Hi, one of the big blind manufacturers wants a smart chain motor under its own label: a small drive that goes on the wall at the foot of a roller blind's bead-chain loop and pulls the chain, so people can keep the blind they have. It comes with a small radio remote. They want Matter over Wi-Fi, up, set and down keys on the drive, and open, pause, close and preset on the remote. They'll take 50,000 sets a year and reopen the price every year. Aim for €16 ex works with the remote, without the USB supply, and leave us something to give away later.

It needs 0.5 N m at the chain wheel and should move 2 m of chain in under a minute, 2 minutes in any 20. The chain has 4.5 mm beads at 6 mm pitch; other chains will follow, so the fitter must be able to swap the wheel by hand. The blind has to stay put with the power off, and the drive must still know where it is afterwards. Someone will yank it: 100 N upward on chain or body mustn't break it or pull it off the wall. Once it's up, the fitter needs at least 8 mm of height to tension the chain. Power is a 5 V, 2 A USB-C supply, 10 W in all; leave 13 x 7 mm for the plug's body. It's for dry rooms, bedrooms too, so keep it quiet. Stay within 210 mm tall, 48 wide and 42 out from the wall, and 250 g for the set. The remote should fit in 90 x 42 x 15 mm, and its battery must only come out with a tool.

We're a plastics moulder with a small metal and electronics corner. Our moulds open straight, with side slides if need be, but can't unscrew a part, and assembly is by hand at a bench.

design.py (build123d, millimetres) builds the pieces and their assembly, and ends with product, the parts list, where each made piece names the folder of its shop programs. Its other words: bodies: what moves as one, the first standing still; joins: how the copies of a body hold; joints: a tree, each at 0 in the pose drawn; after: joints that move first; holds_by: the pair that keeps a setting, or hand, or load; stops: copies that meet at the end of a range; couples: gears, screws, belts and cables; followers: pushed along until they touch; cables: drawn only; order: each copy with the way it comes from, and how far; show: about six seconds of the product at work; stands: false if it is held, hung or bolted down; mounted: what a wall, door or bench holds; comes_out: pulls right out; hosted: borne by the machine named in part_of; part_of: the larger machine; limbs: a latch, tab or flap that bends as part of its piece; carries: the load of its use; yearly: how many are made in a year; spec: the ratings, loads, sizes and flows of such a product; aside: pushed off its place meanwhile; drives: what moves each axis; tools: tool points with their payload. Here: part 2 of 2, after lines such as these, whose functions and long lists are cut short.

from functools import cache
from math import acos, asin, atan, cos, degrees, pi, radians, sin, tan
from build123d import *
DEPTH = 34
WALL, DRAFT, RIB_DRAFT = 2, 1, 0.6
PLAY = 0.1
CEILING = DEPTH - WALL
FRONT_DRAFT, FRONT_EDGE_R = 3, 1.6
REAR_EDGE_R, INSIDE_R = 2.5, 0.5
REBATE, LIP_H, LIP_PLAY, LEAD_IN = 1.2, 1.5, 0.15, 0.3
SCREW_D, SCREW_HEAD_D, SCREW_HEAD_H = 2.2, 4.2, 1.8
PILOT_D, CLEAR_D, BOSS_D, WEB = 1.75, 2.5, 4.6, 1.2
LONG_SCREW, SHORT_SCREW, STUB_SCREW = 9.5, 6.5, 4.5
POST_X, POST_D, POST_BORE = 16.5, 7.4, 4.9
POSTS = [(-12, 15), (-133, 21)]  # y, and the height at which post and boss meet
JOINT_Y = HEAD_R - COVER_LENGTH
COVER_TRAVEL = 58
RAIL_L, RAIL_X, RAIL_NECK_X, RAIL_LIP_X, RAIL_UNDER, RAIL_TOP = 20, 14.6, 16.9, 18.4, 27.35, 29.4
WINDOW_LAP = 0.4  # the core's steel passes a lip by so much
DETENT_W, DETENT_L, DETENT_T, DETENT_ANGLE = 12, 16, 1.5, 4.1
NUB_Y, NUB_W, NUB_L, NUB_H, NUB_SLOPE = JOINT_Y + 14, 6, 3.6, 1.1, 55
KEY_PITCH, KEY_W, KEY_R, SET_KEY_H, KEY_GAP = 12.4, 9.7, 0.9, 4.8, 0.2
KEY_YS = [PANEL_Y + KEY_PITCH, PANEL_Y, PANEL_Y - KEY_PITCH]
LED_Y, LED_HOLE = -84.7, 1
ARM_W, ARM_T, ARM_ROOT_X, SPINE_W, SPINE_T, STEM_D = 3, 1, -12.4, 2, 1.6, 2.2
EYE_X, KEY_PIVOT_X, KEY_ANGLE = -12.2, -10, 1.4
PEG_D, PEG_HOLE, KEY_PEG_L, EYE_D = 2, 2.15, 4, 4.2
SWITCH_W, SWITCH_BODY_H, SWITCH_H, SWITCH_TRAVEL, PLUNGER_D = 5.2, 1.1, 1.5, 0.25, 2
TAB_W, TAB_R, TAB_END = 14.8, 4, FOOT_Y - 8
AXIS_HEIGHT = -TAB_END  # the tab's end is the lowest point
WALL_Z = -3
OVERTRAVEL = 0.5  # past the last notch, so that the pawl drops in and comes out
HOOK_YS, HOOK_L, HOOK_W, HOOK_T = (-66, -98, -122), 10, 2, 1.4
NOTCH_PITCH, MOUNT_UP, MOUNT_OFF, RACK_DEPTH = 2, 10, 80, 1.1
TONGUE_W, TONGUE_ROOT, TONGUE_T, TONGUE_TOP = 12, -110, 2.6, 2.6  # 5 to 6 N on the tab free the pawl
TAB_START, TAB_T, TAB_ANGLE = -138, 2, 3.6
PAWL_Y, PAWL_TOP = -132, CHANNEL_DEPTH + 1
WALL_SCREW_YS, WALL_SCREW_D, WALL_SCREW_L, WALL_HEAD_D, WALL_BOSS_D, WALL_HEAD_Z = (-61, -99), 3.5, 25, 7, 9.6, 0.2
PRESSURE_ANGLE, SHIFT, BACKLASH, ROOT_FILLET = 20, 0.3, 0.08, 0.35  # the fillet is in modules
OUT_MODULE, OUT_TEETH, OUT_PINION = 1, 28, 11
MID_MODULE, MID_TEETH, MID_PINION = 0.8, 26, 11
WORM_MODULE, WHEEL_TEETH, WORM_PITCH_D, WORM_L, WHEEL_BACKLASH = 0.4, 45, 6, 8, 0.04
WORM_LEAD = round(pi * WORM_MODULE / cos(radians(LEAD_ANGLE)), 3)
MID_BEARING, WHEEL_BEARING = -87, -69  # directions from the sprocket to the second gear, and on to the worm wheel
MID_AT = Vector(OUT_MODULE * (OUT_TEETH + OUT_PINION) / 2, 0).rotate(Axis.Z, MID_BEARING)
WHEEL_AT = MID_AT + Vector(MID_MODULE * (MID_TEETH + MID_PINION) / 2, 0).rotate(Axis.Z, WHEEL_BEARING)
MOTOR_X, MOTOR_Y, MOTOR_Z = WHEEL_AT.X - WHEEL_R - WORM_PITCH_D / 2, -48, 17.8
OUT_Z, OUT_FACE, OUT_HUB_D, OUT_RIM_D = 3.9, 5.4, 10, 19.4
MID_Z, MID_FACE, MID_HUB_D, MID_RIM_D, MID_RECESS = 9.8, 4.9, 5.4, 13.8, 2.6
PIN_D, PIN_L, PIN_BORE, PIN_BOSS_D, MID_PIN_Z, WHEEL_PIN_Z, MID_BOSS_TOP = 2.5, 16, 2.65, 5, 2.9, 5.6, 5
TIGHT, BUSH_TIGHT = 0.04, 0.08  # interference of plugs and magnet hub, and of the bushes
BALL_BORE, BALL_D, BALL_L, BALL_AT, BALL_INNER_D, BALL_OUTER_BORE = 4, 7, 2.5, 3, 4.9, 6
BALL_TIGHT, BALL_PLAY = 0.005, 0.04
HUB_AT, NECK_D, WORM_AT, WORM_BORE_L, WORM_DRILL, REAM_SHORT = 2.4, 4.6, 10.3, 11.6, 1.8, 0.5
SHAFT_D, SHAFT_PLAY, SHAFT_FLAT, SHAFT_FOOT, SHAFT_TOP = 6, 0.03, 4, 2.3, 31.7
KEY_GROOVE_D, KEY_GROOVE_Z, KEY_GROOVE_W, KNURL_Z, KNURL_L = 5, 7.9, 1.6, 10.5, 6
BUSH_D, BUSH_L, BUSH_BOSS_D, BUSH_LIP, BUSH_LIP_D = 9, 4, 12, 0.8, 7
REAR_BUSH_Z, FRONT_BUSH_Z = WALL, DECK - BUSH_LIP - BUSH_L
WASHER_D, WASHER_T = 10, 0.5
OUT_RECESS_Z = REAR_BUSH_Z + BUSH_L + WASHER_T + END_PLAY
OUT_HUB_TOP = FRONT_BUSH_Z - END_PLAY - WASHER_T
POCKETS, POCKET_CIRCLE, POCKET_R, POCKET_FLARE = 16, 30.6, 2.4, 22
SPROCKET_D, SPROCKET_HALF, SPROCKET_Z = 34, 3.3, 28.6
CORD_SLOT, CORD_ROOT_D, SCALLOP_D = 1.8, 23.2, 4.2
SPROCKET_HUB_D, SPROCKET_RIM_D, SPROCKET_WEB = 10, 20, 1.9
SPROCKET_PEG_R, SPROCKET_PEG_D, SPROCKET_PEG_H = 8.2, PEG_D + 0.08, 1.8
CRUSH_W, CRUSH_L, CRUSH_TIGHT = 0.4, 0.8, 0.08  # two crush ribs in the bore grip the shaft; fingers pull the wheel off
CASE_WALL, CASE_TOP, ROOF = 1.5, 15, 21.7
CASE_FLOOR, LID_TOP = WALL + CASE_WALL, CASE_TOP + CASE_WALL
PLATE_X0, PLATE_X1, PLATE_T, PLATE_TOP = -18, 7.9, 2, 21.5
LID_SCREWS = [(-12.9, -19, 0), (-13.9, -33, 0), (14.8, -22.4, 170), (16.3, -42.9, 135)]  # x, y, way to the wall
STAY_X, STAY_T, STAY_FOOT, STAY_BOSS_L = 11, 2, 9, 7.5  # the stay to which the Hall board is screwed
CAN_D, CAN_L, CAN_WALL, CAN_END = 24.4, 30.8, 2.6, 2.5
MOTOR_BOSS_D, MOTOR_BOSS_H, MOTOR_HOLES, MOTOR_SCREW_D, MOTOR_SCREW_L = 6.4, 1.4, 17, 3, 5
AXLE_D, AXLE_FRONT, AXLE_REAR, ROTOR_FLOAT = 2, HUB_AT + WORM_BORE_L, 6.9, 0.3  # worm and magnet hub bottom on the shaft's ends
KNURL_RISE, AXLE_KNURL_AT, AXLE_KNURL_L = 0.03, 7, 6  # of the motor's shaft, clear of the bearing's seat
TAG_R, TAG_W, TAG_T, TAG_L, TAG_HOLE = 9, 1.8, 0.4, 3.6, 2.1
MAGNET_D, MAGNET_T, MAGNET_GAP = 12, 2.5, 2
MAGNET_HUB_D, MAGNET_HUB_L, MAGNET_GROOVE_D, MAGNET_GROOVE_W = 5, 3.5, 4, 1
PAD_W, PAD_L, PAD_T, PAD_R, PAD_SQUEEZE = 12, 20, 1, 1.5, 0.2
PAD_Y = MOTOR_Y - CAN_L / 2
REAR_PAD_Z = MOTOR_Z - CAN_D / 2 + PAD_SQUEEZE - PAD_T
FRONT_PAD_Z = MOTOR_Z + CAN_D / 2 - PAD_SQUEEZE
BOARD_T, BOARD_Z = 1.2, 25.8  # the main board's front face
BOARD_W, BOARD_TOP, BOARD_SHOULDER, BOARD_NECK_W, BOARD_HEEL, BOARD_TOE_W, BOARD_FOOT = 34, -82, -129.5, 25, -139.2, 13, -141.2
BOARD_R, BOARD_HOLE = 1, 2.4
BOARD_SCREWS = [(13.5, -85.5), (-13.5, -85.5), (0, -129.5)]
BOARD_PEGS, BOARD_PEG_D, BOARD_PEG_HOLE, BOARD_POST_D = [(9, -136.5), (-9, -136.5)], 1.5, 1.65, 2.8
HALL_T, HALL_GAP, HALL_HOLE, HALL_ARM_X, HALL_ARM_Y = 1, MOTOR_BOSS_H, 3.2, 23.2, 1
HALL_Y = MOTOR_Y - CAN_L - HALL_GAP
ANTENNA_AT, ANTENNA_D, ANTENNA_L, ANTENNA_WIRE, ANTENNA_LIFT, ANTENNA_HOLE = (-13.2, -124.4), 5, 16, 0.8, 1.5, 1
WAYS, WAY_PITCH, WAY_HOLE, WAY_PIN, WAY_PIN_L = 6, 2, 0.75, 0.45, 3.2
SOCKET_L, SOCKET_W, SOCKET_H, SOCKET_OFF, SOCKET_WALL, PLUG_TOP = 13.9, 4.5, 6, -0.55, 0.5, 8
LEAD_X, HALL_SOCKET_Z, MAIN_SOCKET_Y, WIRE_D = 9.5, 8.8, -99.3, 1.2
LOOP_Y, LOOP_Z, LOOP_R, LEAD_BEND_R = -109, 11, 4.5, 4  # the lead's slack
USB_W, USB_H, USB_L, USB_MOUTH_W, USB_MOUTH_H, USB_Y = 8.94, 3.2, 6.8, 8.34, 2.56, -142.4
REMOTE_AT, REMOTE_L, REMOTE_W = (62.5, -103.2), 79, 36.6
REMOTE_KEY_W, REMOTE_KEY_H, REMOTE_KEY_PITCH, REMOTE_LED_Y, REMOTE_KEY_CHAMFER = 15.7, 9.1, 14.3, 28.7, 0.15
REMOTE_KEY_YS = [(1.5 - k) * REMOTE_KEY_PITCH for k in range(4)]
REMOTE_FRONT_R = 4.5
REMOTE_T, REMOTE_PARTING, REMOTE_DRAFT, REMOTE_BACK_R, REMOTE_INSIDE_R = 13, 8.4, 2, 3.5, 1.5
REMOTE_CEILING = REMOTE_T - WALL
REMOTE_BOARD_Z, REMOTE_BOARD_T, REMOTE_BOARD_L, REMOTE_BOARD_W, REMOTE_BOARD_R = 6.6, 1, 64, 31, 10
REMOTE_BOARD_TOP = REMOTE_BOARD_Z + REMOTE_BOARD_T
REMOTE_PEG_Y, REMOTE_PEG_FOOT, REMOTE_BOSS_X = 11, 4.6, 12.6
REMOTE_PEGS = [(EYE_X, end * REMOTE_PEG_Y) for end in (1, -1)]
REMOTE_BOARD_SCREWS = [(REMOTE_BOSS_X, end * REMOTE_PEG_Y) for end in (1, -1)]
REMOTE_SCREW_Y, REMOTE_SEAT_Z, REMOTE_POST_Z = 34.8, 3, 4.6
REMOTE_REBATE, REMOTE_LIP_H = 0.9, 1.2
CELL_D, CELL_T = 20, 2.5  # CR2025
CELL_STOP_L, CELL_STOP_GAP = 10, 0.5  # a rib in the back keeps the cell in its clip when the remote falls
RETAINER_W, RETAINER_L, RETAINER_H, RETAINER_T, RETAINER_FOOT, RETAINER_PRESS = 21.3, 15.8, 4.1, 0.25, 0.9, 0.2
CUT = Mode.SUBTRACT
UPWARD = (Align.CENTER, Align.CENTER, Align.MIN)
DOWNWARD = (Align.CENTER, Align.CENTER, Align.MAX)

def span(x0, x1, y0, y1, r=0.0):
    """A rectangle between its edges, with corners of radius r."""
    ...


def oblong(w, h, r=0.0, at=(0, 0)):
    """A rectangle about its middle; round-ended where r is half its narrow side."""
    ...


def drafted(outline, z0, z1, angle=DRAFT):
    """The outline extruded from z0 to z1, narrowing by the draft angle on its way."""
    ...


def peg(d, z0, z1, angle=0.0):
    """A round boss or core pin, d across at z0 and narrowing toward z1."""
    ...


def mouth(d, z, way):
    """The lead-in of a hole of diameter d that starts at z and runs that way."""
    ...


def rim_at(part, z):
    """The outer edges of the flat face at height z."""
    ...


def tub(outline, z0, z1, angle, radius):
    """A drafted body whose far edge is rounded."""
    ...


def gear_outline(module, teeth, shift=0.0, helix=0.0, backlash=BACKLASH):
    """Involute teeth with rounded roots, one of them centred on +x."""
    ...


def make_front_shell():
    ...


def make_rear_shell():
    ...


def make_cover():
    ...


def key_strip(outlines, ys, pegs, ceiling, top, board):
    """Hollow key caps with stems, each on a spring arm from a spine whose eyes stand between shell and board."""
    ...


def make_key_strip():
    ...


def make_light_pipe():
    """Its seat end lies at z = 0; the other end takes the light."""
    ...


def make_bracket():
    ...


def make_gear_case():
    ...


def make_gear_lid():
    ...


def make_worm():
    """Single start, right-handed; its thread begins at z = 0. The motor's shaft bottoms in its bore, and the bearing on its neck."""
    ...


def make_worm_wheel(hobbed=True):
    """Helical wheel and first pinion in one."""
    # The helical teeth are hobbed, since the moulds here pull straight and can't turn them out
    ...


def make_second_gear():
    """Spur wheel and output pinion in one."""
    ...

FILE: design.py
def make_output_gear():
    """Moulded onto the shaft; its hub runs between the two thrust washers."""
    with BuildPart() as gear:
        add(drafted(gear_outline(OUT_MODULE, OUT_TEETH, -SHIFT), OUT_Z, OUT_Z + OUT_FACE, 0))
        add(peg(OUT_HUB_D, OUT_Z + OUT_FACE, OUT_HUB_TOP, DRAFT))
        add([peg(OUT_RIM_D, OUT_Z, OUT_RECESS_Z, FRONT_DRAFT), make_output_shaft()], mode=CUT)
    return gear.part


def make_output_shaft():
    """A knurl and a groove key it into the gear; the sprocket sits on two flats."""
    with BuildPart() as shaft:
        add(peg(SHAFT_D - 2 * SHAFT_PLAY, SHAFT_FOOT, SHAFT_TOP))
        chamfer(shaft.edges().filter_by(GeomType.CIRCLE), LEAD_IN)
        with BuildSketch(Plane.XY.offset(KEY_GROOVE_Z)):
            Circle(SHAFT_D / 2)
            Circle(KEY_GROOVE_D / 2, mode=CUT)
        extrude(amount=KEY_GROOVE_W, mode=CUT)
        for side in (1, -1):
            add(drafted(span(-SHAFT_D, SHAFT_D, side * SHAFT_FLAT / 2, side * SHAFT_D), SPROCKET_Z - SPROCKET_HALF, SHAFT_TOP, 0), mode=CUT)
    return shaft.part


def sprocket_bore(grow=0.0):
    with BuildSketch() as bore:
        Circle(SHAFT_D / 2 + SHAFT_PLAY + grow)
        Rectangle(2 * SHAFT_D, SHAFT_FLAT + 4 * SHAFT_PLAY + 2 * grow, mode=Mode.INTERSECT)
    return bore.sketch


def make_sprocket_half():
    """Two of these are welded together at z = 0, each one's peg in the other's hole."""
    reach = SPROCKET_D / 2 + 1 - POCKET_CIRCLE / 2
    with BuildPart(mode=Mode.PRIVATE) as pocket:
        with BuildSketch():
            with BuildLine():
                arc = CenterArc((0, 0), POCKET_R, 90 + POCKET_FLARE, 90 - POCKET_FLARE)
                Polyline(arc @ 1, (reach, 0), (reach, (arc @ 0).Y + (reach - (arc @ 0).X) * tan(radians(POCKET_FLARE))), arc @ 0)
            make_face()
        revolve(axis=Axis.X)
    with BuildPart() as half:
        add([peg(CORD_ROOT_D, CORD_SLOT / 2, 0, FRONT_DRAFT), peg(SPROCKET_D, CORD_SLOT / 2, SPROCKET_HALF, DRAFT)])
        with PolarLocations(POCKET_CIRCLE / 2, POCKETS):
            add(pocket.part.rotate(Axis.X, -90), mode=CUT)
        with PolarLocations(SPROCKET_D / 2 + SCALLOP_D / 8, POCKETS):
            add(peg(SCALLOP_D, 0, SPROCKET_HALF), mode=CUT)
        add(peg(SPROCKET_RIM_D, SPROCKET_HALF, SPROCKET_WEB, FRONT_DRAFT), mode=CUT)
        add(peg(SPROCKET_HUB_D, SPROCKET_WEB, SPROCKET_HALF, FRONT_DRAFT))
        add([drafted(sprocket_bore(), 0, SPROCKET_HALF, 0), drafted(sprocket_bore(LEAD_IN), SPROCKET_HALF, SPROCKET_HALF - LEAD_IN, 45)], mode=CUT)
        with BuildPart(mode=Mode.ADD):
            with BuildSketch():
                with PolarLocations(SHAFT_D / 2, 2):
                    Rectangle(2 * LEAD_IN, CRUSH_W)
            extrude(amount=CRUSH_L + LEAD_IN)
            grip_d = SHAFT_D - 2 * SHAFT_PLAY - CRUSH_TIGHT
            add([peg(grip_d, 0, CRUSH_L), mouth(grip_d, CRUSH_L + LEAD_IN, -1)], mode=CUT)
        with Locations((SPROCKET_PEG_R, 0)):
            add([peg(SPROCKET_PEG_D, 0, LEAD_IN - SPROCKET_PEG_H), peg(SPROCKET_PEG_D, LEAD_IN - SPROCKET_PEG_H, -SPROCKET_PEG_H, 30)])
        with Locations((-SPROCKET_PEG_R, 0)):
            add(peg(PEG_D, 0, SPROCKET_WEB), mode=CUT)
    return half.part


def make_damping_pad():
    with BuildPart() as pad:
        extrude(oblong(PAD_W, PAD_L, PAD_R), amount=PAD_T)
    return pad.part


# ================================================================ boards
def way_places(x, y):
    return [(x + (k - (WAYS - 1) / 2) * WAY_PITCH, y) for k in range(WAYS)]


def make_main_board():
    """Its component side looks toward the wall, so its x is the body's -x."""
    side = [(BOARD_W / 2, BOARD_TOP), (BOARD_W / 2, BOARD_SHOULDER), (BOARD_NECK_W / 2, BOARD_SHOULDER), (BOARD_NECK_W / 2, BOARD_HEEL), (BOARD_TOE_W / 2, BOARD_FOOT)]
    with BuildPart() as board:
        with BuildSketch() as outline:
            Polygon(*[(-x, y) for x, y in side], *side[::-1], align=None)
            fillet(outline.vertices(), BOARD_R)
            for places, d in ((BOARD_SCREWS, BOARD_HOLE), (BOARD_PEGS, BOARD_PEG_HOLE), (way_places(-LEAD_X, MAIN_SOCKET_Y), WAY_HOLE), ([(-ANTENNA_AT[0], ANTENNA_AT[1])], ANTENNA_HOLE)):
                with Locations(*places):
                    Circle(d / 2, mode=CUT)
        extrude(amount=BOARD_T)
    return board.part


def make_hall_board():
    """A disc behind the motor, with an arm for the lead's socket; a screw beside the socket holds the arm to the gear case's stay."""
    with BuildPart() as board:
        with BuildSketch() as outline:
            Circle(CAN_D / 2)
            add(span(0, HALL_ARM_X, -CAN_D / 2, HALL_ARM_Y))
            fillet([v for v in outline.vertices() if v.X > TAG_R], BOARD_R)
            for places, d in (([(0, 0)], HALL_HOLE), ([(TAG_R, 0), (-TAG_R, 0)], TAG_HOLE), ([(STAY_X - MOTOR_X, CASE_TOP - MOTOR_Z)], BOARD_HOLE),
                              (way_places(LEAD_X - MOTOR_X, HALL_SOCKET_Z - MOTOR_Z), WAY_HOLE)):
                with Locations(*places):
                    Circle(d / 2, mode=CUT)
        extrude(amount=HALL_T)
    return board.part


def make_remote_board():
    with BuildPart() as board:
        with BuildSketch():
            RectangleRounded(REMOTE_BOARD_W, REMOTE_BOARD_L, REMOTE_BOARD_R)
            for places, d in ((REMOTE_PEGS, PEG_HOLE), (REMOTE_BOARD_SCREWS, BOARD_HOLE)):
                with Locations(*places):
                    Circle(d / 2, mode=CUT)
        extrude(amount=REMOTE_BOARD_T)
    return board.part


# ================================================================ remote
def remote_plan(inset=0.0):
    return oblong(REMOTE_W - 2 * inset, REMOTE_L - 2 * inset, REMOTE_W)


def remote_key_outline(grow=0.0):
    return oblong(REMOTE_KEY_W + 2 * grow, REMOTE_KEY_H + 2 * grow, REMOTE_KEY_W)


def make_remote_front():
    with BuildPart() as shell:
        add(tub(remote_plan(), REMOTE_PARTING, REMOTE_T, REMOTE_DRAFT, REMOTE_FRONT_R))
        add(tub(remote_plan(WALL), REMOTE_PARTING, REMOTE_CEILING, REMOTE_DRAFT, REMOTE_INSIDE_R), mode=CUT)
        with Locations(*[(0, y) for y in REMOTE_KEY_YS]):
            add(drafted(remote_key_outline(KEY_GAP), REMOTE_CEILING, REMOTE_T, 0), mode=CUT)
            add(drafted(remote_key_outline(KEY_GAP + REMOTE_KEY_CHAMFER), REMOTE_T, REMOTE_T - REMOTE_KEY_CHAMFER, 45), mode=CUT)
        with Locations((0, REMOTE_LED_Y)):
            add(peg(LED_HOLE, REMOTE_CEILING, REMOTE_T), mode=CUT)
        with BuildPart(mode=Mode.ADD) as lip:
            add(drafted(remote_plan(REMOTE_REBATE + PLAY), REMOTE_PARTING, REMOTE_PARTING - REMOTE_LIP_H, 0))
            chamfer(rim_at(lip, REMOTE_PARTING - REMOTE_LIP_H), LEAD_IN)
            add(drafted(remote_plan(WALL), REMOTE_PARTING, REMOTE_PARTING - REMOTE_LIP_H, 0), mode=CUT)
        # on the left, pegs through keys and board; on the right, bosses to which the board is screwed
        with Locations(*REMOTE_PEGS):
            add(peg(PEG_D, REMOTE_CEILING, REMOTE_PEG_FOOT, RIB_DRAFT))
        with Locations(*REMOTE_BOARD_SCREWS):
            add(peg(BOSS_D, REMOTE_CEILING + PLAY, REMOTE_BOARD_TOP, RIB_DRAFT))
            add([peg(PILOT_D, REMOTE_BOARD_TOP, REMOTE_CEILING + INSIDE_R + 2 * PLAY, RIB_DRAFT), mouth(PILOT_D, REMOTE_BOARD_TOP, 1)], mode=CUT)
        # bosses for the back's screws, joined to the end walls
        for end in (1, -1):
            root = oblong(BOSS_D + 2 * PLAY, 2 * BOSS_D, BOSS_D, (0, end * (REMOTE_SCREW_Y + BOSS_D / 2 - PLAY))) & remote_plan(WALL - PLAY)
            add(drafted(root, REMOTE_CEILING + PLAY, REMOTE_PARTING - REMOTE_LIP_H, RIB_DRAFT))
            with Locations((0, end * REMOTE_SCREW_Y)):
                add(peg(BOSS_D, REMOTE_PARTING - REMOTE_LIP_H, REMOTE_POST_Z, RIB_DRAFT))
                add([peg(PILOT_D, REMOTE_POST_Z, REMOTE_CEILING + INSIDE_R, RIB_DRAFT), mouth(PILOT_D, REMOTE_POST_Z, 1)], mode=CUT)
    return shell.part


def make_remote_back():
    with BuildPart() as shell:
        add(tub(remote_plan(), REMOTE_PARTING, 0, REMOTE_DRAFT, REMOTE_BACK_R))
        # the room inside, less the screw posts, and the rebate for the front's lip
        with BuildPart(mode=CUT):
            add(tub(remote_plan(WALL), REMOTE_PARTING, WALL, REMOTE_DRAFT, INSIDE_R))
            add(drafted(remote_plan(REMOTE_REBATE), REMOTE_PARTING, REMOTE_PARTING - REMOTE_LIP_H - 2 * PLAY, 0))
            for end in (1, -1):
                add(drafted(oblong(POST_D, 2 * POST_D, POST_D, (0, end * (REMOTE_SCREW_Y + POST_D / 2))), WALL, REMOTE_POST_Z), mode=CUT)
        with GridLocations(0, 2 * REMOTE_SCREW_Y, 1, 2):
            add([peg(POST_BORE, 0, REMOTE_SEAT_Z, DRAFT), peg(CLEAR_D, REMOTE_SEAT_Z, REMOTE_POST_Z)], mode=CUT)
        with Locations(*REMOTE_PEGS):
            add(peg(EYE_D, WALL, REMOTE_BOARD_Z, DRAFT))
            add(peg(PEG_HOLE, REMOTE_BOARD_Z, WALL, RIB_DRAFT), mode=CUT)
        # the cell's stop stands edge-on before the clip's open side
        stop_y = CELL_D / 2 + CELL_STOP_GAP
        add(drafted(span(-WEB / 2, WEB / 2, stop_y, stop_y + CELL_STOP_L), WALL, REMOTE_BOARD_Z - CELL_STOP_GAP, RIB_DRAFT))
    return shell.part


def make_remote_keys():
    return key_strip([remote_key_outline()] * 4, REMOTE_KEY_YS, REMOTE_PEGS, REMOTE_CEILING, REMOTE_T, REMOTE_BOARD_TOP)


# ================================================================ bought parts
def make_ring(outer, bore, length):
    with BuildPart() as ring:
        Cylinder(outer / 2, length, align=UPWARD)
        Hole(bore / 2)
    return ring.part


def make_motor_can():
    with BuildPart() as can:
        Cylinder(CAN_D / 2, CAN_L, align=DOWNWARD)
        fillet(rim_at(can, 0), 1)
        add(peg(MOTOR_BOSS_D, -CAN_L - MOTOR_BOSS_H, MOTOR_BOSS_H))
        add([peg(CAN_D - 2 * CAN_WALL, -CAN_END - 1, CAN_END - CAN_L), peg(AXLE_D + TIGHT, -CAN_L - MOTOR_BOSS_H, MOTOR_BOSS_H)], mode=CUT)
        with GridLocations(MOTOR_HOLES, 0, 2, 1):
            add(peg(MOTOR_SCREW_D, 0, -CAN_END - 1), mode=CUT)
        with Locations((TAG_R, 0, -CAN_L), (-TAG_R, 0, -CAN_L)):
            Box(TAG_T, TAG_W, TAG_L, align=DOWNWARD)
    return can.part


def make_motor_rotor():
    stack, commutator = CAN_L / 2, CAN_L / 6
    with BuildPart() as rotor:
        add(peg(AXLE_D, -CAN_L - AXLE_REAR, AXLE_FRONT))
        chamfer(rotor.edges().filter_by(GeomType.CIRCLE), 2 * LEAD_IN)
        add(peg(AXLE_D + KNURL_RISE, AXLE_KNURL_AT, AXLE_KNURL_AT + AXLE_KNURL_L))
        add(peg(MOTOR_BOSS_D, -CAN_END - 1 - ROTOR_FLOAT, CAN_END + ROTOR_FLOAT - CAN_L))
        with BuildSketch(Plane.XY.offset(-commutator - 1)):
            Circle(CAN_D / 2 - CAN_WALL - WINDOW_LAP)
            with PolarLocations(CAN_D / 2 - CAN_WALL, 3):
                Rectangle(MOTOR_BOSS_D, AXLE_D, mode=CUT)
        extrude(amount=-stack)
    return rotor.part


def make_bearing_ring(outer):
    race_d = (BALL_INNER_D + BALL_OUTER_BORE) / 2
    with BuildPart() as ring:
        if outer:
            add(make_ring(BALL_D, BALL_OUTER_BORE, BALL_L))
            add(make_ring(BALL_D, race_d + BALL_PLAY, BALL_L - 2 * LEAD_IN).moved(Pos(0, 0, LEAD_IN)))
        else:
            add(make_ring(BALL_INNER_D, BALL_BORE, BALL_L))
            add(make_ring(race_d, BALL_BORE, BALL_L - 2 * LEAD_IN).moved(Pos(0, 0, LEAD_IN)))
    return ring.part


def make_magnet_hub():
    """The ring is moulded into its groove; its blind bore stops on the shaft's end."""
    with BuildPart() as hub:
        Cylinder(MAGNET_HUB_D / 2, MAGNET_HUB_L, align=UPWARD)
        with Locations((0, 0, (MAGNET_T - MAGNET_GROOVE_W) / 2)):
            add(make_ring(MAGNET_D, MAGNET_GROOVE_D, MAGNET_GROOVE_W), mode=CUT)
        add([peg(AXLE_D - TIGHT, 0, AXLE_REAR - HALL_GAP - HALL_T - MAGNET_GAP), mouth(AXLE_D - TIGHT, 0, 1)], mode=CUT)
    return hub.part


def make_magnet_ring():
    with BuildPart() as ring:
        add(make_ring(MAGNET_D, MAGNET_GROOVE_D, MAGNET_T))
        add(make_magnet_hub(), mode=CUT)
    return ring.part


def make_antenna():
    """Its lead passes through the board, which lies under z = 0."""
    with BuildPart() as antenna:
        add(peg(ANTENNA_WIRE, -BOARD_T - ANTENNA_WIRE, ANTENNA_LIFT + ANTENNA_WIRE / 2))
        with Locations((0, 0, ANTENNA_LIFT)):
            Box(ANTENNA_D / 2 - ANTENNA_WIRE / 2, ANTENNA_WIRE, ANTENNA_WIRE, align=(Align.MIN, Align.CENTER, Align.MIN))
            add(make_ring(ANTENNA_D, ANTENNA_D - 2 * ANTENNA_WIRE, ANTENNA_L))
    return antenna.part


def make_switch_body():
    with BuildPart() as body:
        extrude(oblong(SWITCH_W, SWITCH_W, INSIDE_R), amount=SWITCH_BODY_H)
        with GridLocations(SWITCH_W, 3.8, 2, 2):
            Box(1.4, 0.5, 0.2, align=UPWARD)
        add(peg(PLUNGER_D + PLAY, SWITCH_BODY_H, LEAD_IN), mode=CUT)
    return body.part


def make_switch_plunger():
    with BuildPart() as plunger:
        add(peg(PLUNGER_D, LEAD_IN + SWITCH_TRAVEL, SWITCH_H))
    return plunger.part


def make_usb_socket():
    """Its mouth lies at y = 0 and looks toward -y; it sits on z = 0."""
    with BuildPart() as socket:
        with BuildSketch(Plane.XZ.shift_origin((0, 0, USB_H / 2))):
            RectangleRounded(USB_W, USB_H, USB_H / 2 - LEAD_IN)
        extrude(amount=-USB_L)
        with BuildSketch(Plane.XZ.shift_origin((0, 0, USB_H / 2))):
            SlotOverall(USB_MOUTH_W, USB_MOUTH_H)
            Rectangle(6.69, 0.7, mode=CUT)
        extrude(amount=-6.2, mode=CUT)
    return socket.part


def make_lead_socket():
    with BuildPart() as socket:
        with Locations((0, SOCKET_OFF)):
            Box(SOCKET_L, SOCKET_W, SOCKET_H, align=UPWARD)
        with Locations((0, SOCKET_OFF, WEB)):
            Box(SOCKET_L - 2 * SOCKET_WALL, SOCKET_W - 2 * SOCKET_WALL, SOCKET_H, align=UPWARD, mode=CUT)
        with Locations((0, SOCKET_OFF + SOCKET_W / 2, WEB)):  # keyway
            Box(SOCKET_L / 2, SOCKET_W / 2, SOCKET_H, align=UPWARD, mode=CUT)
        with Locations(*way_places(0, 0)):
            Box(WAY_PIN, WAY_PIN, WAY_PIN_L, align=DOWNWARD)
    return socket.part


def make_lead_plug():
    with BuildPart() as plug:
        with Locations((0, SOCKET_OFF, WEB)):
            Box(SOCKET_L - 2 * SOCKET_WALL + TIGHT, SOCKET_W - 2 * SOCKET_WALL + TIGHT, SOCKET_H - WEB, align=UPWARD)
        with Locations((0, SOCKET_OFF + SOCKET_WALL, WEB)):  # key
            Box(SOCKET_L / 2 - 2 * PLAY, SOCKET_W - 2 * SOCKET_WALL, SOCKET_H - WEB, align=UPWARD)
        with Locations((0, SOCKET_OFF, SOCKET_H)):
            Box(SOCKET_L, SOCKET_W, PLUG_TOP - SOCKET_H, align=UPWARD)
    return plug.part


def make_cell():
    with BuildPart() as cell:
        Cylinder(CELL_D / 2, CELL_T, align=UPWARD)
        fillet(rim_at(cell, CELL_T), LEAD_IN)
    return cell.part


def make_cell_clip():
    """A sheet bridge on two solder feet; it presses the cell onto the board's pad."""
    with BuildPart() as clip:
        Box(RETAINER_W, RETAINER_L, RETAINER_H, align=UPWARD)
        Box(RETAINER_W + 2 * RETAINER_FOOT, RETAINER_L / 3, RETAINER_T, align=UPWARD)
        Box(RETAINER_W - 2 * RETAINER_T, RETAINER_L, RETAINER_H - RETAINER_T, align=UPWARD, mode=CUT)
        with PolarLocations((CELL_D + RETAINER_T) / 2, 2, start_angle=225, angular_range=180):  # stops for the cell
            Box(RETAINER_T, CELL_T, RETAINER_H, align=UPWARD)
        add(peg(RETAINER_L / 2, RETAINER_H - RETAINER_T, CELL_T - RETAINER_PRESS, 60))
        add(peg(RETAINER_L / 2 - RETAINER_T, RETAINER_H, CELL_T - RETAINER_PRESS + RETAINER_T, 60), mode=CUT)
    return clip.part


def make_pan_screw(d, length, head_d, head_h, point):
    with BuildPart() as screw:
        Cylinder(head_d / 2, head_h, align=UPWARD)
        fillet(rim_at(screw, head_h), head_h / 2)
        add([peg(d, 0, point - length), peg(d, point - length, -length, 27)])
        with Locations((0, 0, head_h)):
            for turn in (0, 90):
                Box(head_d / 2, d / 5, head_h / 2, rotation=(0, 0, turn), align=DOWNWARD, mode=CUT)
    return screw.part


def make_wall_screw():
    point = 1.2 * WALL_SCREW_D
    with BuildPart() as screw:
        add([peg(WALL_HEAD_D, 0, (WALL_SCREW_D - WALL_HEAD_D) / 2, 45), peg(WALL_SCREW_D, 0, point - WALL_SCREW_L), peg(WALL_SCREW_D, point - WALL_SCREW_L, -WALL_SCREW_L, 21)])
        for turn in (0, 90):
            Box(WALL_SCREW_D, WALL_SCREW_D / 5, WALL_SCREW_D / 3, rotation=(0, 0, turn), align=DOWNWARD, mode=CUT)
    return screw.part


def make_gear_pin():
    with BuildPart() as pin:
        Cylinder(PIN_D / 2, PIN_L, align=UPWARD)
        chamfer(pin.edges().filter_by(GeomType.CIRCLE), PIN_D / 10)
    return pin.part


# ================================================================ places
ON_WALL = Location((0, 0, AXIS_HEIGHT), (90, 0, 0))
FLIP = Rot(0, 180, 0)
MOTOR_PLACE = Location((MOTOR_X, MOTOR_Y, MOTOR_Z), (-90, 0, 0))
HALL_PLACE = Location((MOTOR_X, HALL_Y, MOTOR_Z), (90, 0, 0))
STAY_PLACE = Location((STAY_X, HALL_Y, CASE_TOP), (-90, 0, 0))
BOARD_PLACE = Pos(0, 0, BOARD_Z) * FLIP
REMOTE_PLACE = ON_WALL * Pos(*REMOTE_AT, WALL_Z)
SOCKET_PLACES = [HALL_PLACE * Pos(LEAD_X - MOTOR_X, HALL_SOCKET_Z - MOTOR_Z, HALL_T), BOARD_PLACE * Pos(-LEAD_X, MAIN_SOCKET_Y, BOARD_T) * Rot(0, 0, 180)]
SWITCH_PLACES = [ON_WALL * Pos(0, y, BOARD_Z) for y in KEY_YS] + [REMOTE_PLACE * Pos(0, y, REMOTE_BOARD_TOP) for y in REMOTE_KEY_YS]

# Each gear is turned so that its teeth enter its neighbour's gaps.
OUT_TURN = MID_BEARING
MID_TURN = MID_BEARING + 180 + 180 / OUT_PINION
WHEEL_TURN = WHEEL_BEARING + 180 + 180 / MID_PINION + (WHEEL_BEARING - MID_TURN) % (360 / MID_TEETH) * MID_TEETH / MID_PINION
WORM_TURN = (WHEEL_TURN - 180) * WHEEL_TEETH - 360 * (WHEEL_AT.Y - MOTOR_Y - WORM_AT) / WORM_LEAD

if __name__ == "__main__":
    sprocket_half, damping_pad, gear_pin, wall_screw = make_sprocket_half(), make_damping_pad(), make_gear_pin(), make_wall_screw()
    bush, washer = make_ring(BUSH_D, SHAFT_D, BUSH_L), make_ring(WASHER_D, SHAFT_D + PLAY, WASHER_T)
    short_screw = make_pan_screw(SCREW_D, SHORT_SCREW, SCREW_HEAD_D, SCREW_HEAD_H, 0.8 * SCREW_D)
    long_screw = make_pan_screw(SCREW_D, LONG_SCREW, SCREW_HEAD_D, SCREW_HEAD_H, 0.8 * SCREW_D)
    stub_screw = make_pan_screw(SCREW_D, STUB_SCREW, SCREW_HEAD_D, SCREW_HEAD_H, 0.8 * SCREW_D)
    motor_screw = make_pan_screw(MOTOR_SCREW_D, MOTOR_SCREW_L, 5.6, 2.4, LEAD_IN)
    switch_body, switch_plunger, lead_socket, lead_plug = make_switch_body(), make_switch_plunger(), make_lead_socket(), make_lead_plug()
    assembly = Compound(children=[
        ON_WALL * make_bracket(),  # Wall bracket-1
        *[ON_WALL * Pos(0, y, WALL_HEAD_Z) * wall_screw for y in WALL_SCREW_YS],  # Wall screw
        ON_WALL * make_rear_shell(),  # Rear shell-1
        ON_WALL * make_front_shell(),  # Front shell-1
        ON_WALL * make_cover(),  # Cover-1
        *[ON_WALL * Pos(side * POST_X, y, z - WALL) * FLIP * long_screw for y, z in POSTS for side in (1, -1)],  # Shell screw
        ON_WALL * make_key_strip(),  # Key strip-1
        ON_WALL * Pos(0, LED_Y, CEILING) * make_light_pipe(),  # Light pipe-1
        ON_WALL * make_gear_case(),  # Gear case-1
        ON_WALL * make_gear_lid(),  # Gear lid-1
        *[ON_WALL * Pos(x, y, LID_TOP) * short_screw for x, y, way in LID_SCREWS],  # Lid screw
        *[ON_WALL * Pos(0, 0, z) * bush for z in (REAR_BUSH_Z, FRONT_BUSH_Z)],  # Bush
        *[ON_WALL * Pos(0, 0, z) * washer for z in (REAR_BUSH_Z + BUSH_L, OUT_HUB_TOP)],  # Thrust washer
        *[ON_WALL * Pos(at.X, at.Y, z) * gear_pin for at, z in ((MID_AT, MID_PIN_Z), (WHEEL_AT, WHEEL_PIN_Z))],  # Gear pin
        ON_WALL * make_output_shaft(),  # Output shaft-1
        ON_WALL * Rot(0, 0, OUT_TURN) * make_output_gear(),  # Output gear-1
        ON_WALL * Pos(MID_AT) * Rot(0, 0, MID_TURN) * make_second_gear(),  # Second gear-1
        ON_WALL * Pos(WHEEL_AT) * Rot(0, 0, WHEEL_TURN) * make_worm_wheel(),  # Worm wheel-1

        *[ON_WALL * Pos(0, 0, SPROCKET_Z) * Rot(0, turn, 0) * sprocket_half for turn in (0, 180)],  # Sprocket half
        ON_WALL * MOTOR_PLACE * make_motor_can(),  # Motor can-1
        ON_WALL * MOTOR_PLACE * make_motor_rotor(),  # Motor rotor-1
        *[ON_WALL * MOTOR_PLACE * Pos(side * MOTOR_HOLES / 2, 0, PLATE_T) * motor_screw for side in (1, -1)],  # Motor screw
        ON_WALL * MOTOR_PLACE * Pos(0, 0, WORM_AT) * Rot(0, 0, WORM_TURN) * make_worm(),  # Worm-1
        ON_WALL * MOTOR_PLACE * Pos(0, 0, BALL_AT) * make_bearing_ring(outer=False),  # Worm bearing inner ring-1
        ON_WALL * MOTOR_PLACE * Pos(0, 0, BALL_AT) * make_bearing_ring(outer=True),  # Worm bearing outer ring-1
        *[ON_WALL * Pos(MOTOR_X, PAD_Y, z) * damping_pad for z in (REAR_PAD_Z, FRONT_PAD_Z)],  # Damping pad
        ON_WALL * HALL_PLACE * make_hall_board(),  # Hall board-1
        ON_WALL * HALL_PLACE * Pos(0, 0, HALL_T + MAGNET_GAP) * make_magnet_ring(),  # Magnet ring-1
        ON_WALL * HALL_PLACE * Pos(0, 0, HALL_T + MAGNET_GAP) * make_magnet_hub(),  # Magnet hub-1
        ON_WALL * STAY_PLACE * Pos(0, 0, -HALL_T) * FLIP * short_screw,  # Hall board screw-1
        ON_WALL * BOARD_PLACE * make_main_board(),  # Main board-1
        *[ON_WALL * Pos(x, y, BOARD_Z - BOARD_T) * FLIP * short_screw for x, y in BOARD_SCREWS],  # Board screw
        ON_WALL * BOARD_PLACE * Pos(0, USB_Y, BOARD_T) * make_usb_socket(),  # USB socket-1
        ON_WALL * Pos(*ANTENNA_AT, BOARD_Z - BOARD_T) * FLIP * make_antenna(),  # Antenna-1
        *[ON_WALL * place * lead_socket for place in SOCKET_PLACES],  # Lead socket
        *[ON_WALL * place * lead_plug for place in SOCKET_PLACES],  # Lead plug
        *[place * switch_body for place in SWITCH_PLACES],  # Switch body
        *[place * switch_plunger for place in SWITCH_PLACES],  # Switch plunger
        REMOTE_PLACE * make_remote_back(),  # Remote back-1
        REMOTE_PLACE * make_remote_front(),  # Remote front-1
        REMOTE_PLACE * make_remote_keys(),  # Remote keys-1
        REMOTE_PLACE * Pos(0, 0, REMOTE_BOARD_Z) * make_remote_board(),  # Remote board-1
        REMOTE_PLACE * Pos(0, 0, REMOTE_BOARD_Z) * FLIP * make_cell_clip(),  # Cell clip-1
        REMOTE_PLACE * Pos(0, 0, REMOTE_BOARD_Z) * FLIP * make_cell(),  # Coin cell-1
        *[REMOTE_PLACE * Pos(x, y, REMOTE_BOARD_Z) * FLIP * stub_screw for x, y in REMOTE_BOARD_SCREWS],  # Remote board screw
        *[REMOTE_PLACE * Pos(0, end * REMOTE_SCREW_Y, REMOTE_SEAT_Z) * FLIP * short_screw for end in (1, -1)],  # Remote screw
    ])


# ================================================================ product
def world(x, y, z):
    """A point of the drive's frame in the room."""
    return [x, -z, y + AXIS_HEIGHT]


def remote_point(x, y, z):
    return world(REMOTE_AT[0] + x, REMOTE_AT[1] + y, WALL_Z + z)


def copies(name, first, last):
    return [f"{name}-{k}" for k in range(first, last + 1)]


def made(folder, material, finish, **more):
    return {"folder": folder, "material": material, "finish": finish, **more}


def bought(name, material, finish, grams, **more):
    return {"bought": name, "material": material, "finish": finish, "grams": grams, **more}


def put(names, way, travel):
    return {"put": [names] if isinstance(names, str) else names, "from": way, "travel": travel}


def key_limb(name, strip, point, y, half_w, half_h, ceiling, top, switch_top):
    root_z = ceiling - SPINE_T + ARM_T / 2
    box = [[KEY_PIVOT_X + PLAY, y - half_h - LEAD_IN, switch_top - PLAY], [half_w + LEAD_IN, y + half_h + LEAD_IN, top + PLAY]]
    return {"name": f"{name} key", "of": strip, "box": box, "at": point(KEY_PIVOT_X, y, root_z), "axis": UP, "range": [0, KEY_ANGLE]}


FRONT, BACK, UP, DOWN, RIGHT, LEFT = [0, -1, 0], [0, 1, 0], [0, 0, 1], [0, 0, -1], [1, 0, 0], [-1, 0, 0]
WHITE, REMOTE_WHITE, GREY, NATURAL, BLACK = "#ededed plastic", "#fbfbfb plastic", "#8c95a0 plastic", "#f1ecdc plastic", "#2b2b2d plastic"
KEYS = ["up", "set", "down", "open", "pause", "close", "level"]
MOTOR = "370 brushed DC motor 5 V 7.5 W, 7 mN m at 6600 rpm, knurled shaft 14 +-0.1 long, end play 0.6"
BEARING = "ball bearing MR74ZZ, 4 x 7 x 2.5"
MAGNET = "encoder magnet wheel 12 x 2.5, 6 poles, bonded ferrite on an acetal hub for a 2 mm shaft"
GREASE = "1.5 g of PAO grease with PTFE, NLGI 2, for plastics, -40 to 130 C, on the worm, all teeth and both pins"
SWITCH = "tactile switch TL3342F260, 5.2 x 5.2 x 1.5, 2.6 N, 12 V 50 mA"
WIRES = ["red", "black", "yellow", "green", "blue", "white"]
CHAIN_PULL = 33  # N: 0.5 N m on the pocket circle
REMOTE = ["Remote back-1", "Remote front-1", "Remote keys-1", "Remote board-1", "Cell clip-1", "Coin cell-1", *copies("Switch body", 4, 7), *copies("Remote board screw", 1, 2), *copies("Remote screw", 1, 2)]

product = {
    "name": "Smart roller blind chain motor",
    "yearly": 50000,
    # The chain, the USB supply with its cable, the wall plugs, adhesive pad, label and spare sprockets are left out.
    # So are the two lock screws, which the fitter drives last: with them in, neither cover nor body can move
    "pieces": {
        "Front shell": made("front_shell", "ABS", WHITE),
        "Rear shell": made("rear_shell", "ABS", WHITE),
        "Cover": made("cover", "ABS", WHITE),
        "Key strip": made("key_strip", "ABS", WHITE),
        "Light pipe": made("light_pipe", "PC", "clear"),
        "Wall bracket": made("wall_bracket", "acetal (POM)", GREY),
        "Gear case": made("gear_case", "PA6-GF30", BLACK),
        "Gear lid": made("gear_lid", "PA6-GF30", BLACK),
        "Worm": made("worm", "brass C360", "brass"),
        "Worm wheel": made("worm_wheel", "PA6", NATURAL),
        "Second gear": made("second_gear", "acetal (POM)", NATURAL),
        "Output gear": made("output_gear", "PA6-GF30", BLACK),
        "Output shaft": made("output_shaft", "stainless steel 303", "stainless steel"),
        "Sprocket half": made("sprocket_half", "acetal (POM)", NATURAL),
        "Damping pad": made("damping_pad", "rubber EPDM", "black rubber"),
        "Main board": made("main_board", "FR4", "green"),
        "Hall board": made("hall_board", "FR4", "green"),
        "Remote front": made("remote_front", "ABS", REMOTE_WHITE),
        "Remote back": made("remote_back", "ABS", REMOTE_WHITE),
        "Remote keys": made("remote_keys", "ABS", REMOTE_WHITE),
        "Remote board": made("remote_board", "FR4", "green"),
        "Motor can": bought(MOTOR, "steel", "zinc steel", 32, threads=[
            {"male": False, "d": MOTOR_SCREW_D, "pitch": 0.5, "from": [side * MOTOR_HOLES / 2, 0, 0], "to": [side * MOTOR_HOLES / 2, 0, -CAN_END - 1]} for side in (1, -1)]),
        "Motor rotor": bought(MOTOR, "steel", "steel", 19),
        "Magnet ring": bought(MAGNET, "ferrite", "#3a3a3a plastic", 0.8),
        "Magnet hub": bought(MAGNET, "acetal (POM)", NATURAL, 0.1),
        "Worm bearing inner ring": bought(BEARING, "bearing steel 100Cr6", "steel", 0.1),
        "Worm bearing outer ring": bought(BEARING, "bearing steel 100Cr6", "steel", 0.2),
        "Bush": bought("oil-filled sintered bronze bush 6 x 9 x 4, ISO 2795", "sintered bronze", "bronze", 1),
        "Thrust washer": bought("shim washer 6 x 10 x 0.5, hardened", "steel", "steel", 0.2),
        "Gear pin": {"bought": "ISO2338 2.5x16"},
        "Motor screw": {"bought": "ISO7045 M3x5"},  # with a locking patch, which isn't drawn
        "Lid screw": {"bought": "TAPPING 2.2x6.5"},
        "Board screw": {"bought": "TAPPING 2.2x6.5"},
        "Hall board screw": {"bought": "TAPPING 2.2x6.5"},
        "Remote screw": {"bought": "TAPPING 2.2x6.5"},
        "Remote board screw": {"bought": "TAPPING 2.2x4.5"},
        "Shell screw": {"bought": "TAPPING 2.2x9.5"},
        "Wall screw": {"bought": "WOOD 3.5x25", "hosted": True},
        "USB socket": bought("USB-C receptacle GCT USB4125, power only, 5 V 3 A", "stainless steel", "stainless steel", 0.7),
        "Antenna": bought("helical spring antenna 433 MHz, 50 ohm, 5 x 16", "phosphor bronze", "copper", 0.7),
        "Lead socket": bought("JST B6B-PH-K header, 6 ways, 2 A", "PA6", NATURAL, 0.4),
        "Lead plug": bought("JST PHR-6 plug with crimp contacts, 2 A", "PA6", NATURAL, 0.3),
        "Switch body": bought(SWITCH, "stainless steel", "stainless steel", 0.1),
        "Switch plunger": bought(SWITCH, "brass", "brass", 0.02),
        "Cell clip": bought("battery clip Keystone 3034 for a 20 mm coin cell", "phosphor bronze", "nickel", 0.8, flexible=True),
        "Coin cell": bought("lithium coin cell CR2025, 3 V 160 mAh", "stainless steel", "stainless steel", 2.5),
    },
    "bodies": {
        "wall": ["Wall bracket-1", *copies("Wall screw", 1, 2), *REMOTE],
        "housing": [
            "Rear shell-1", "Front shell-1", "Key strip-1", "Light pipe-1", "Gear case-1", "Gear lid-1", "Motor can-1", "Worm bearing outer ring-1",
            "Hall board-1", "Hall board screw-1", "Main board-1", "USB socket-1", "Antenna-1",
            *copies("Shell screw", 1, 4), *copies("Lid screw", 1, 4), *copies("Board screw", 1, 3), *copies("Switch body", 1, 3), "Thrust washer-1",
            *[copy for name in ("Bush", "Gear pin", "Motor screw", "Damping pad", "Lead socket", "Lead plug") for copy in copies(name, 1, 2)],
        ],
        "cover": ["Cover-1"],
        "sprocket": ["Output shaft-1", "Output gear-1", "Thrust washer-2", *copies("Sprocket half", 1, 2)],
        "second gear": ["Second gear-1"],
        "worm wheel": ["Worm wheel-1"],
        "rotor": ["Motor rotor-1", "Worm-1", "Worm bearing inner ring-1", "Magnet hub-1", "Magnet ring-1"],
        **{f"{key} plunger": [f"Switch plunger-{k}"] for k, key in enumerate(KEYS, 1)},
    },
    "joins": [
        ["Light pipe-1", "Front shell-1", "glue"],
        ["Bush-1", "Gear case-1", "press"],
        ["Bush-2", "Gear lid-1", "press"],
        ["Worm-1", "Motor rotor-1", "press"],
        ["Worm bearing inner ring-1", "Worm-1", "press"],
        ["Magnet hub-1", "Motor rotor-1", "press"],
        ["Output gear-1", "Output shaft-1", "overmould"],
        *[[half, "Output shaft-1", "press"] for half in copies("Sprocket half", 1, 2)],  # on the crush ribs
        ["Sprocket half-1", "Sprocket half-2", "weld"],  # ultrasonic, at the pegs; the 0.2 mm that melts is left off them
        ["Damping pad-1", "Rear shell-1", "glue"],
        ["Damping pad-2", "Front shell-1", "glue"],
        ["Hall board-1", "Motor can-1", "solder"],
        ["Lead socket-1", "Hall board-1", "solder"],
        *[[part, "Main board-1", "solder"] for part in ("Lead socket-2", "USB socket-1", "Antenna-1", *copies("Switch body", 1, 3))],
        *[[f"Lead plug-{k}", f"Lead socket-{k}", "press"] for k in (1, 2)],  # a friction lock that is pulled by hand
        *[[part, "Remote board-1", "solder"] for part in ("Cell clip-1", *copies("Switch body", 4, 7))],
        ["Cell clip-1", "Coin cell-1", "clamp"],
    ],
    # Over the mount's first 10 mm the pawl holds the body against the chain, in 2 mm notches; only beyond is it in the hand
    # The cover itself pushes its detent aside, which holds it only when shut; after 20 mm it leaves its rails and is in the hand
    "joints": [
        {"name": "mount", "type": "slide", "on": "wall", "moves": "housing", "at": world(0, PAWL_Y, HOOK_T), "axis": UP, "range": [-OVERTRAVEL, MOUNT_OFF],
         "comes_out": True, "after": {"release tab": TAB_ANGLE}, "holds_by": "hand"},
        {"name": "cover", "type": "slide", "on": "housing", "moves": "cover", "at": world(0, JOINT_Y, RAIL_UNDER), "axis": UP, "range": [0, COVER_TRAVEL],
         "comes_out": True, "after": {"cover detent": DETENT_ANGLE}, "holds_by": ["Front shell-1", "Cover-1"]},
        {"name": "sprocket", "type": "hinge", "on": "housing", "moves": "sprocket", "at": world(0, 0, SPROCKET_Z), "axis": FRONT},
        {"name": "second gear", "type": "hinge", "on": "housing", "moves": "second gear", "at": world(MID_AT.X, MID_AT.Y, MID_Z), "axis": FRONT},
        {"name": "worm wheel", "type": "hinge", "on": "housing", "moves": "worm wheel", "at": world(WHEEL_AT.X, WHEEL_AT.Y, MOTOR_Z), "axis": FRONT},
        {"name": "motor", "type": "hinge", "on": "housing", "moves": "rotor", "at": world(MOTOR_X, MOTOR_Y, MOTOR_Z), "axis": UP},
        *[{"name": f"{key} switch", "type": "slide", "on": "housing" if k < 3 else "wall", "moves": f"{key} plunger", "at": list((place * Pos(0, 0, SWITCH_H)).position), "axis": BACK, "range": [0, SWITCH_TRAVEL]}
          for k, (key, place) in enumerate(zip(KEYS, SWITCH_PLACES))],
    ],
    "limbs": [
        {"name": "release tab", "of": "Wall bracket-1", "box": [[-TAB_W / 2 - PLAY, TAB_END - PLAY, TONGUE_TOP - TONGUE_T - PLAY], [TAB_W / 2 + PLAY, TONGUE_ROOT - 2 * PLAY, PAWL_TOP + PLAY]],
         "at": world(0, TONGUE_ROOT, TONGUE_TOP - TONGUE_T / 2), "axis": RIGHT, "range": [0, TAB_ANGLE]},
        {"name": "cover detent", "of": "Front shell-1", "box": [[-DETENT_W / 2 - PLAY, JOINT_Y, CEILING - DETENT_T - PLAY], [DETENT_W / 2 + PLAY, JOINT_Y + DETENT_L + PLAY, CEILING + NUB_H + PLAY]],
         "at": world(0, JOINT_Y, CEILING - DETENT_T / 2), "axis": LEFT, "range": [0, DETENT_ANGLE]},
        *[key_limb(key, "Key strip-1", world, y, KEY_W / 2, KEY_W / 2, CEILING, DEPTH, BOARD_Z + SWITCH_H) for key, y in zip(KEYS, KEY_YS)],
        *[key_limb(key, "Remote keys-1", remote_point, y, REMOTE_KEY_W / 2, REMOTE_KEY_H / 2, REMOTE_CEILING, REMOTE_T, REMOTE_BOARD_TOP + SWITCH_H) for key, y in zip(KEYS[3:], REMOTE_KEY_YS)],
    ],
    "followers": [{"joint": f"{key} switch", "between": [f"Switch plunger-{k}", f"{key} key"], "toward": -1} for k, key in enumerate(KEYS, 1)],
    "stops": [
        {"joint": "mount", "at": -OVERTRAVEL, "between": ["Rear shell-1", "Wall bracket-1"]},
        {"joint": "cover", "at": 0, "between": ["Cover-1", "Front shell-1"]},
    ],
    "couples": [
        {"follows": "second gear", "drive": "sprocket", "ratio": -OUT_TEETH / OUT_PINION, "between": ["Second gear-1", "Output gear-1"]},
        {"follows": "worm wheel", "drive": "second gear", "ratio": -MID_TEETH / MID_PINION, "between": ["Worm wheel-1", "Second gear-1"]},
        {"follows": "motor", "drive": "worm wheel", "ratio": WHEEL_TEETH, "between": ["Worm-1", "Worm wheel-1"]},
    ],
    # Greased (friction 0.08), the worm passes 0.44 and the whole train 0.37: 0.5 N m takes 5.0 of the motor's 7 mN m, at 1.1 A,
    # and 6.4 if the friction grows to 0.12. The controller holds 24 rpm up to 0.5 N m, and stops at 0.6 N m.
    # Duty: 2 minutes in 20; the worm mesh then sheds 1.9 W, and a 2 m lift warms it by about 25 K.
    "drives": [{"joint": "sprocket", "by": ["Motor can-1", "Motor rotor-1"], "rated": 0.5, "peak": 0.6, "speed": 144, "brake": False}],
    "tools": [{"on": "Sprocket half-1", "at": world(POCKET_CIRCLE / 2, 0, SPROCKET_Z), "payload_kg": 3.3}],
    # Rails: 5 V 2 A from the USB-C socket through a 2 A resettable fuse (motor 1.57 A at most, logic 0.38 A in Wi-Fi bursts);
    #   behind a Schottky diode, 1000 uF and a low-dropout regulator give 3.3 V 0.5 A down to 3.8 V at the socket;
    #   3 V from the remote's CR2025.
    # Motor: a bridge of four MOSFETs (5 A) with dead time, which no input can short; a comparator chops it at 0.157 V / 0.1 ohm
    #   = 1.57 A (0.74 N m, 2.8 W in a stalled motor) whatever the firmware does; red and black wires (AWG 24), filtered on the Hall board.
    # Position: when the 5 V rail falls, the ESP32-C3 stops motor and Wi-Fi, and has 10 ms or more to write the count.
    # Encoder: two Hall latches, 90 degrees apart under six poles, in quadrature; 3.3 V (yellow), ground (green), and
    #   A (blue) and B (white) to the ESP32-C3.
    # Keys: three switches on the main board, at inputs of the ESP32-C3; the remote reaches the 433.92 MHz receiver by the helical antenna.
    #   The receiver starts shut down, and IO2 wakes it once the 3.3 V rail stands.
    # Stop: any key, the remote's pause key, a stored limit or missing pulses take the supply off the motor. The worm is the brake.
    # Stops, soft start and the saving of the count are the firmware's work, which isn't written here
    "cables": [
        {"d": WIRE_D, "finish": f"{colour} plastic", "through": [
            ["housing", world(x, HALL_Y - HALL_T - PLUG_TOP, HALL_SOCKET_Z + SOCKET_OFF), DOWN],
            ["housing", world(x, LOOP_Y, LOOP_Z - LOOP_R), DOWN],
            ["housing", world(x, LOOP_Y - LOOP_R, LOOP_Z), FRONT],
            ["housing", world(x, LOOP_Y, LOOP_Z + LOOP_R), UP],
            ["housing", world(x, MAIN_SOCKET_Y - SOCKET_OFF - LEAD_BEND_R, BOARD_Z - BOARD_T - PLUG_TOP - LEAD_BEND_R), UP],
            ["housing", world(x, MAIN_SOCKET_Y - SOCKET_OFF, BOARD_Z - BOARD_T - PLUG_TOP), FRONT]]}
        for colour, (x, _) in zip(WIRES, way_places(LEAD_X, 0))
    ],
    "order": [
        {"group": "worm", "steps": [{"put": ["Worm-1"]}, put(["Worm bearing inner ring-1", "Worm bearing outer ring-1"], DOWN, 6)]},
        {"group": "motor", "steps": [
            {"put": ["Motor can-1", "Motor rotor-1"]},
            put("@worm", UP, 15),
        ]},
        {"group": "encoder", "steps": [{"put": ["Hall board-1"]}, put("Lead socket-1", DOWN, 10)]},
        {"group": "output", "steps": [{"put": ["Output shaft-1"]}, put("Output gear-1", BACK, 10), put("Thrust washer-2", FRONT, 15)]},
        {"group": "lid", "steps": [{"put": ["Gear lid-1"]}, put("Bush-2", BACK, 15)]},
        {"group": "gearmotor", "steps": [
            {"put": ["Gear case-1"]},
            put("Bush-1", FRONT, 25),
            put("@motor", FRONT, 25),
            put(copies("Motor screw", 1, 2), UP, 6),
            put("@encoder", DOWN, 12),
            put("Hall board screw-1", DOWN, 10),
            # An anvil backs the worm's end in the open case, so that the ball bearing takes none of the press force.
            put(["Magnet hub-1", "Magnet ring-1"], DOWN, 10),
            put(["Thrust washer-1", *copies("Gear pin", 1, 2)], FRONT, 25),
            put("@output", FRONT, 25),
            put("Second gear-1", FRONT, 25),
            {**put("Worm wheel-1", FRONT, 20), "grease": GREASE},
            put("@lid", FRONT, 25),
            put(copies("Lid screw", 1, 4), FRONT, 15),
        ]},
        {"group": "controller", "steps": [
            {"put": ["Main board-1"]},
            put(["USB socket-1", "Lead socket-2", "Antenna-1"], BACK, 10),
            *[put([f"Switch body-{k}", f"Switch plunger-{k}"], FRONT, 8) for k in (1, 2, 3)],
        ]},
        {"group": "back", "steps": [{"put": ["Rear shell-1"]}, put("Damping pad-1", FRONT, 25)]},
        {"group": "wheel", "steps": [{"put": ["Sprocket half-2"]}, put("Sprocket half-1", FRONT, 8)]},
        {"group": "drive", "steps": [
            {"put": ["Front shell-1"]},
            put(["Key strip-1", "Light pipe-1", "Damping pad-2"], BACK, 25),
            put("@controller", BACK, 25),
            put(copies("Board screw", 1, 3), BACK, 20),
            put("@gearmotor", BACK, 35),
            put("Lead plug-1", DOWN, 7),
            put("Lead plug-2", BACK, 10),
            put("@back", BACK, 30),
            put(copies("Shell screw", 1, 4), BACK, 35),
            put("@wheel", FRONT, 15),
            {**put("Cover-1", UP, 65), "aside": {"cover detent": [0, NUB_H, 0]}},
        ]},
        {"group": "transmitter", "steps": [
            {"put": ["Remote board-1"]},
            *[put([f"Switch body-{k}", f"Switch plunger-{k}"], FRONT, 8) for k in (4, 5, 6, 7)],
            put("Cell clip-1", BACK, 8),
            put("Coin cell-1", UP, 25),
        ]},
        {"group": "remote", "steps": [
            {"put": ["Remote front-1"]},
            put("Remote keys-1", BACK, 15),
            put("@transmitter", BACK, 15),
            put(copies("Remote board screw", 1, 2), BACK, 10),
            put("Remote back-1", BACK, 15),
            put(copies("Remote screw", 1, 2), BACK, 15),
        ]},
        {"put": ["Wall bracket-1"]},
        put(copies("Wall screw", 1, 2), FRONT, 30),
        {**put("@drive", UP, 100), "aside": {"release tab": [0, 1, 0]}},
        put("@remote", FRONT, 40),
    ],
    "show": [
        {"move": {"cover detent": DETENT_ANGLE}, "seconds": 0.2},
        {"move": {"cover": COVER_TRAVEL}, "seconds": 0.8},
        {"move": {"up key": KEY_ANGLE, "cover detent": 0}, "seconds": 0.2},
        {"move": {"sprocket": 360, "up key": 0}, "seconds": 2.5, "steady": True},
        {"move": {"close key": KEY_ANGLE}, "seconds": 0.2},
        {"move": {"sprocket": 0, "close key": 0}, "seconds": 2.5, "steady": True},
        {"move": {"cover detent": DETENT_ANGLE}, "seconds": 0.1},
        {"move": {"cover": 0}, "seconds": 0.8},
        {"move": {"cover detent": 0}, "seconds": 0.2},
    ],
    "carries": [{"on": copies("Sprocket half", 1, 2), "newtons": CHAIN_PULL, "way": UP}],
    "stands": False,
    "mounted": ["Wall bracket-1", *copies("Wall screw", 1, 2), "Remote back-1"],
    "part_of": "roller blind on its wall",
    # The mass is an estimate: 180 g for the drive and 23 g for the remote.
    "spec": {"grams": 203, "volts": 5, "watts": 10, "loads": [{"joint": "sprocket", "newton_metres": 0.5}, {"on": "Rear shell-1", "newtons": 100, "way": UP}]},
}
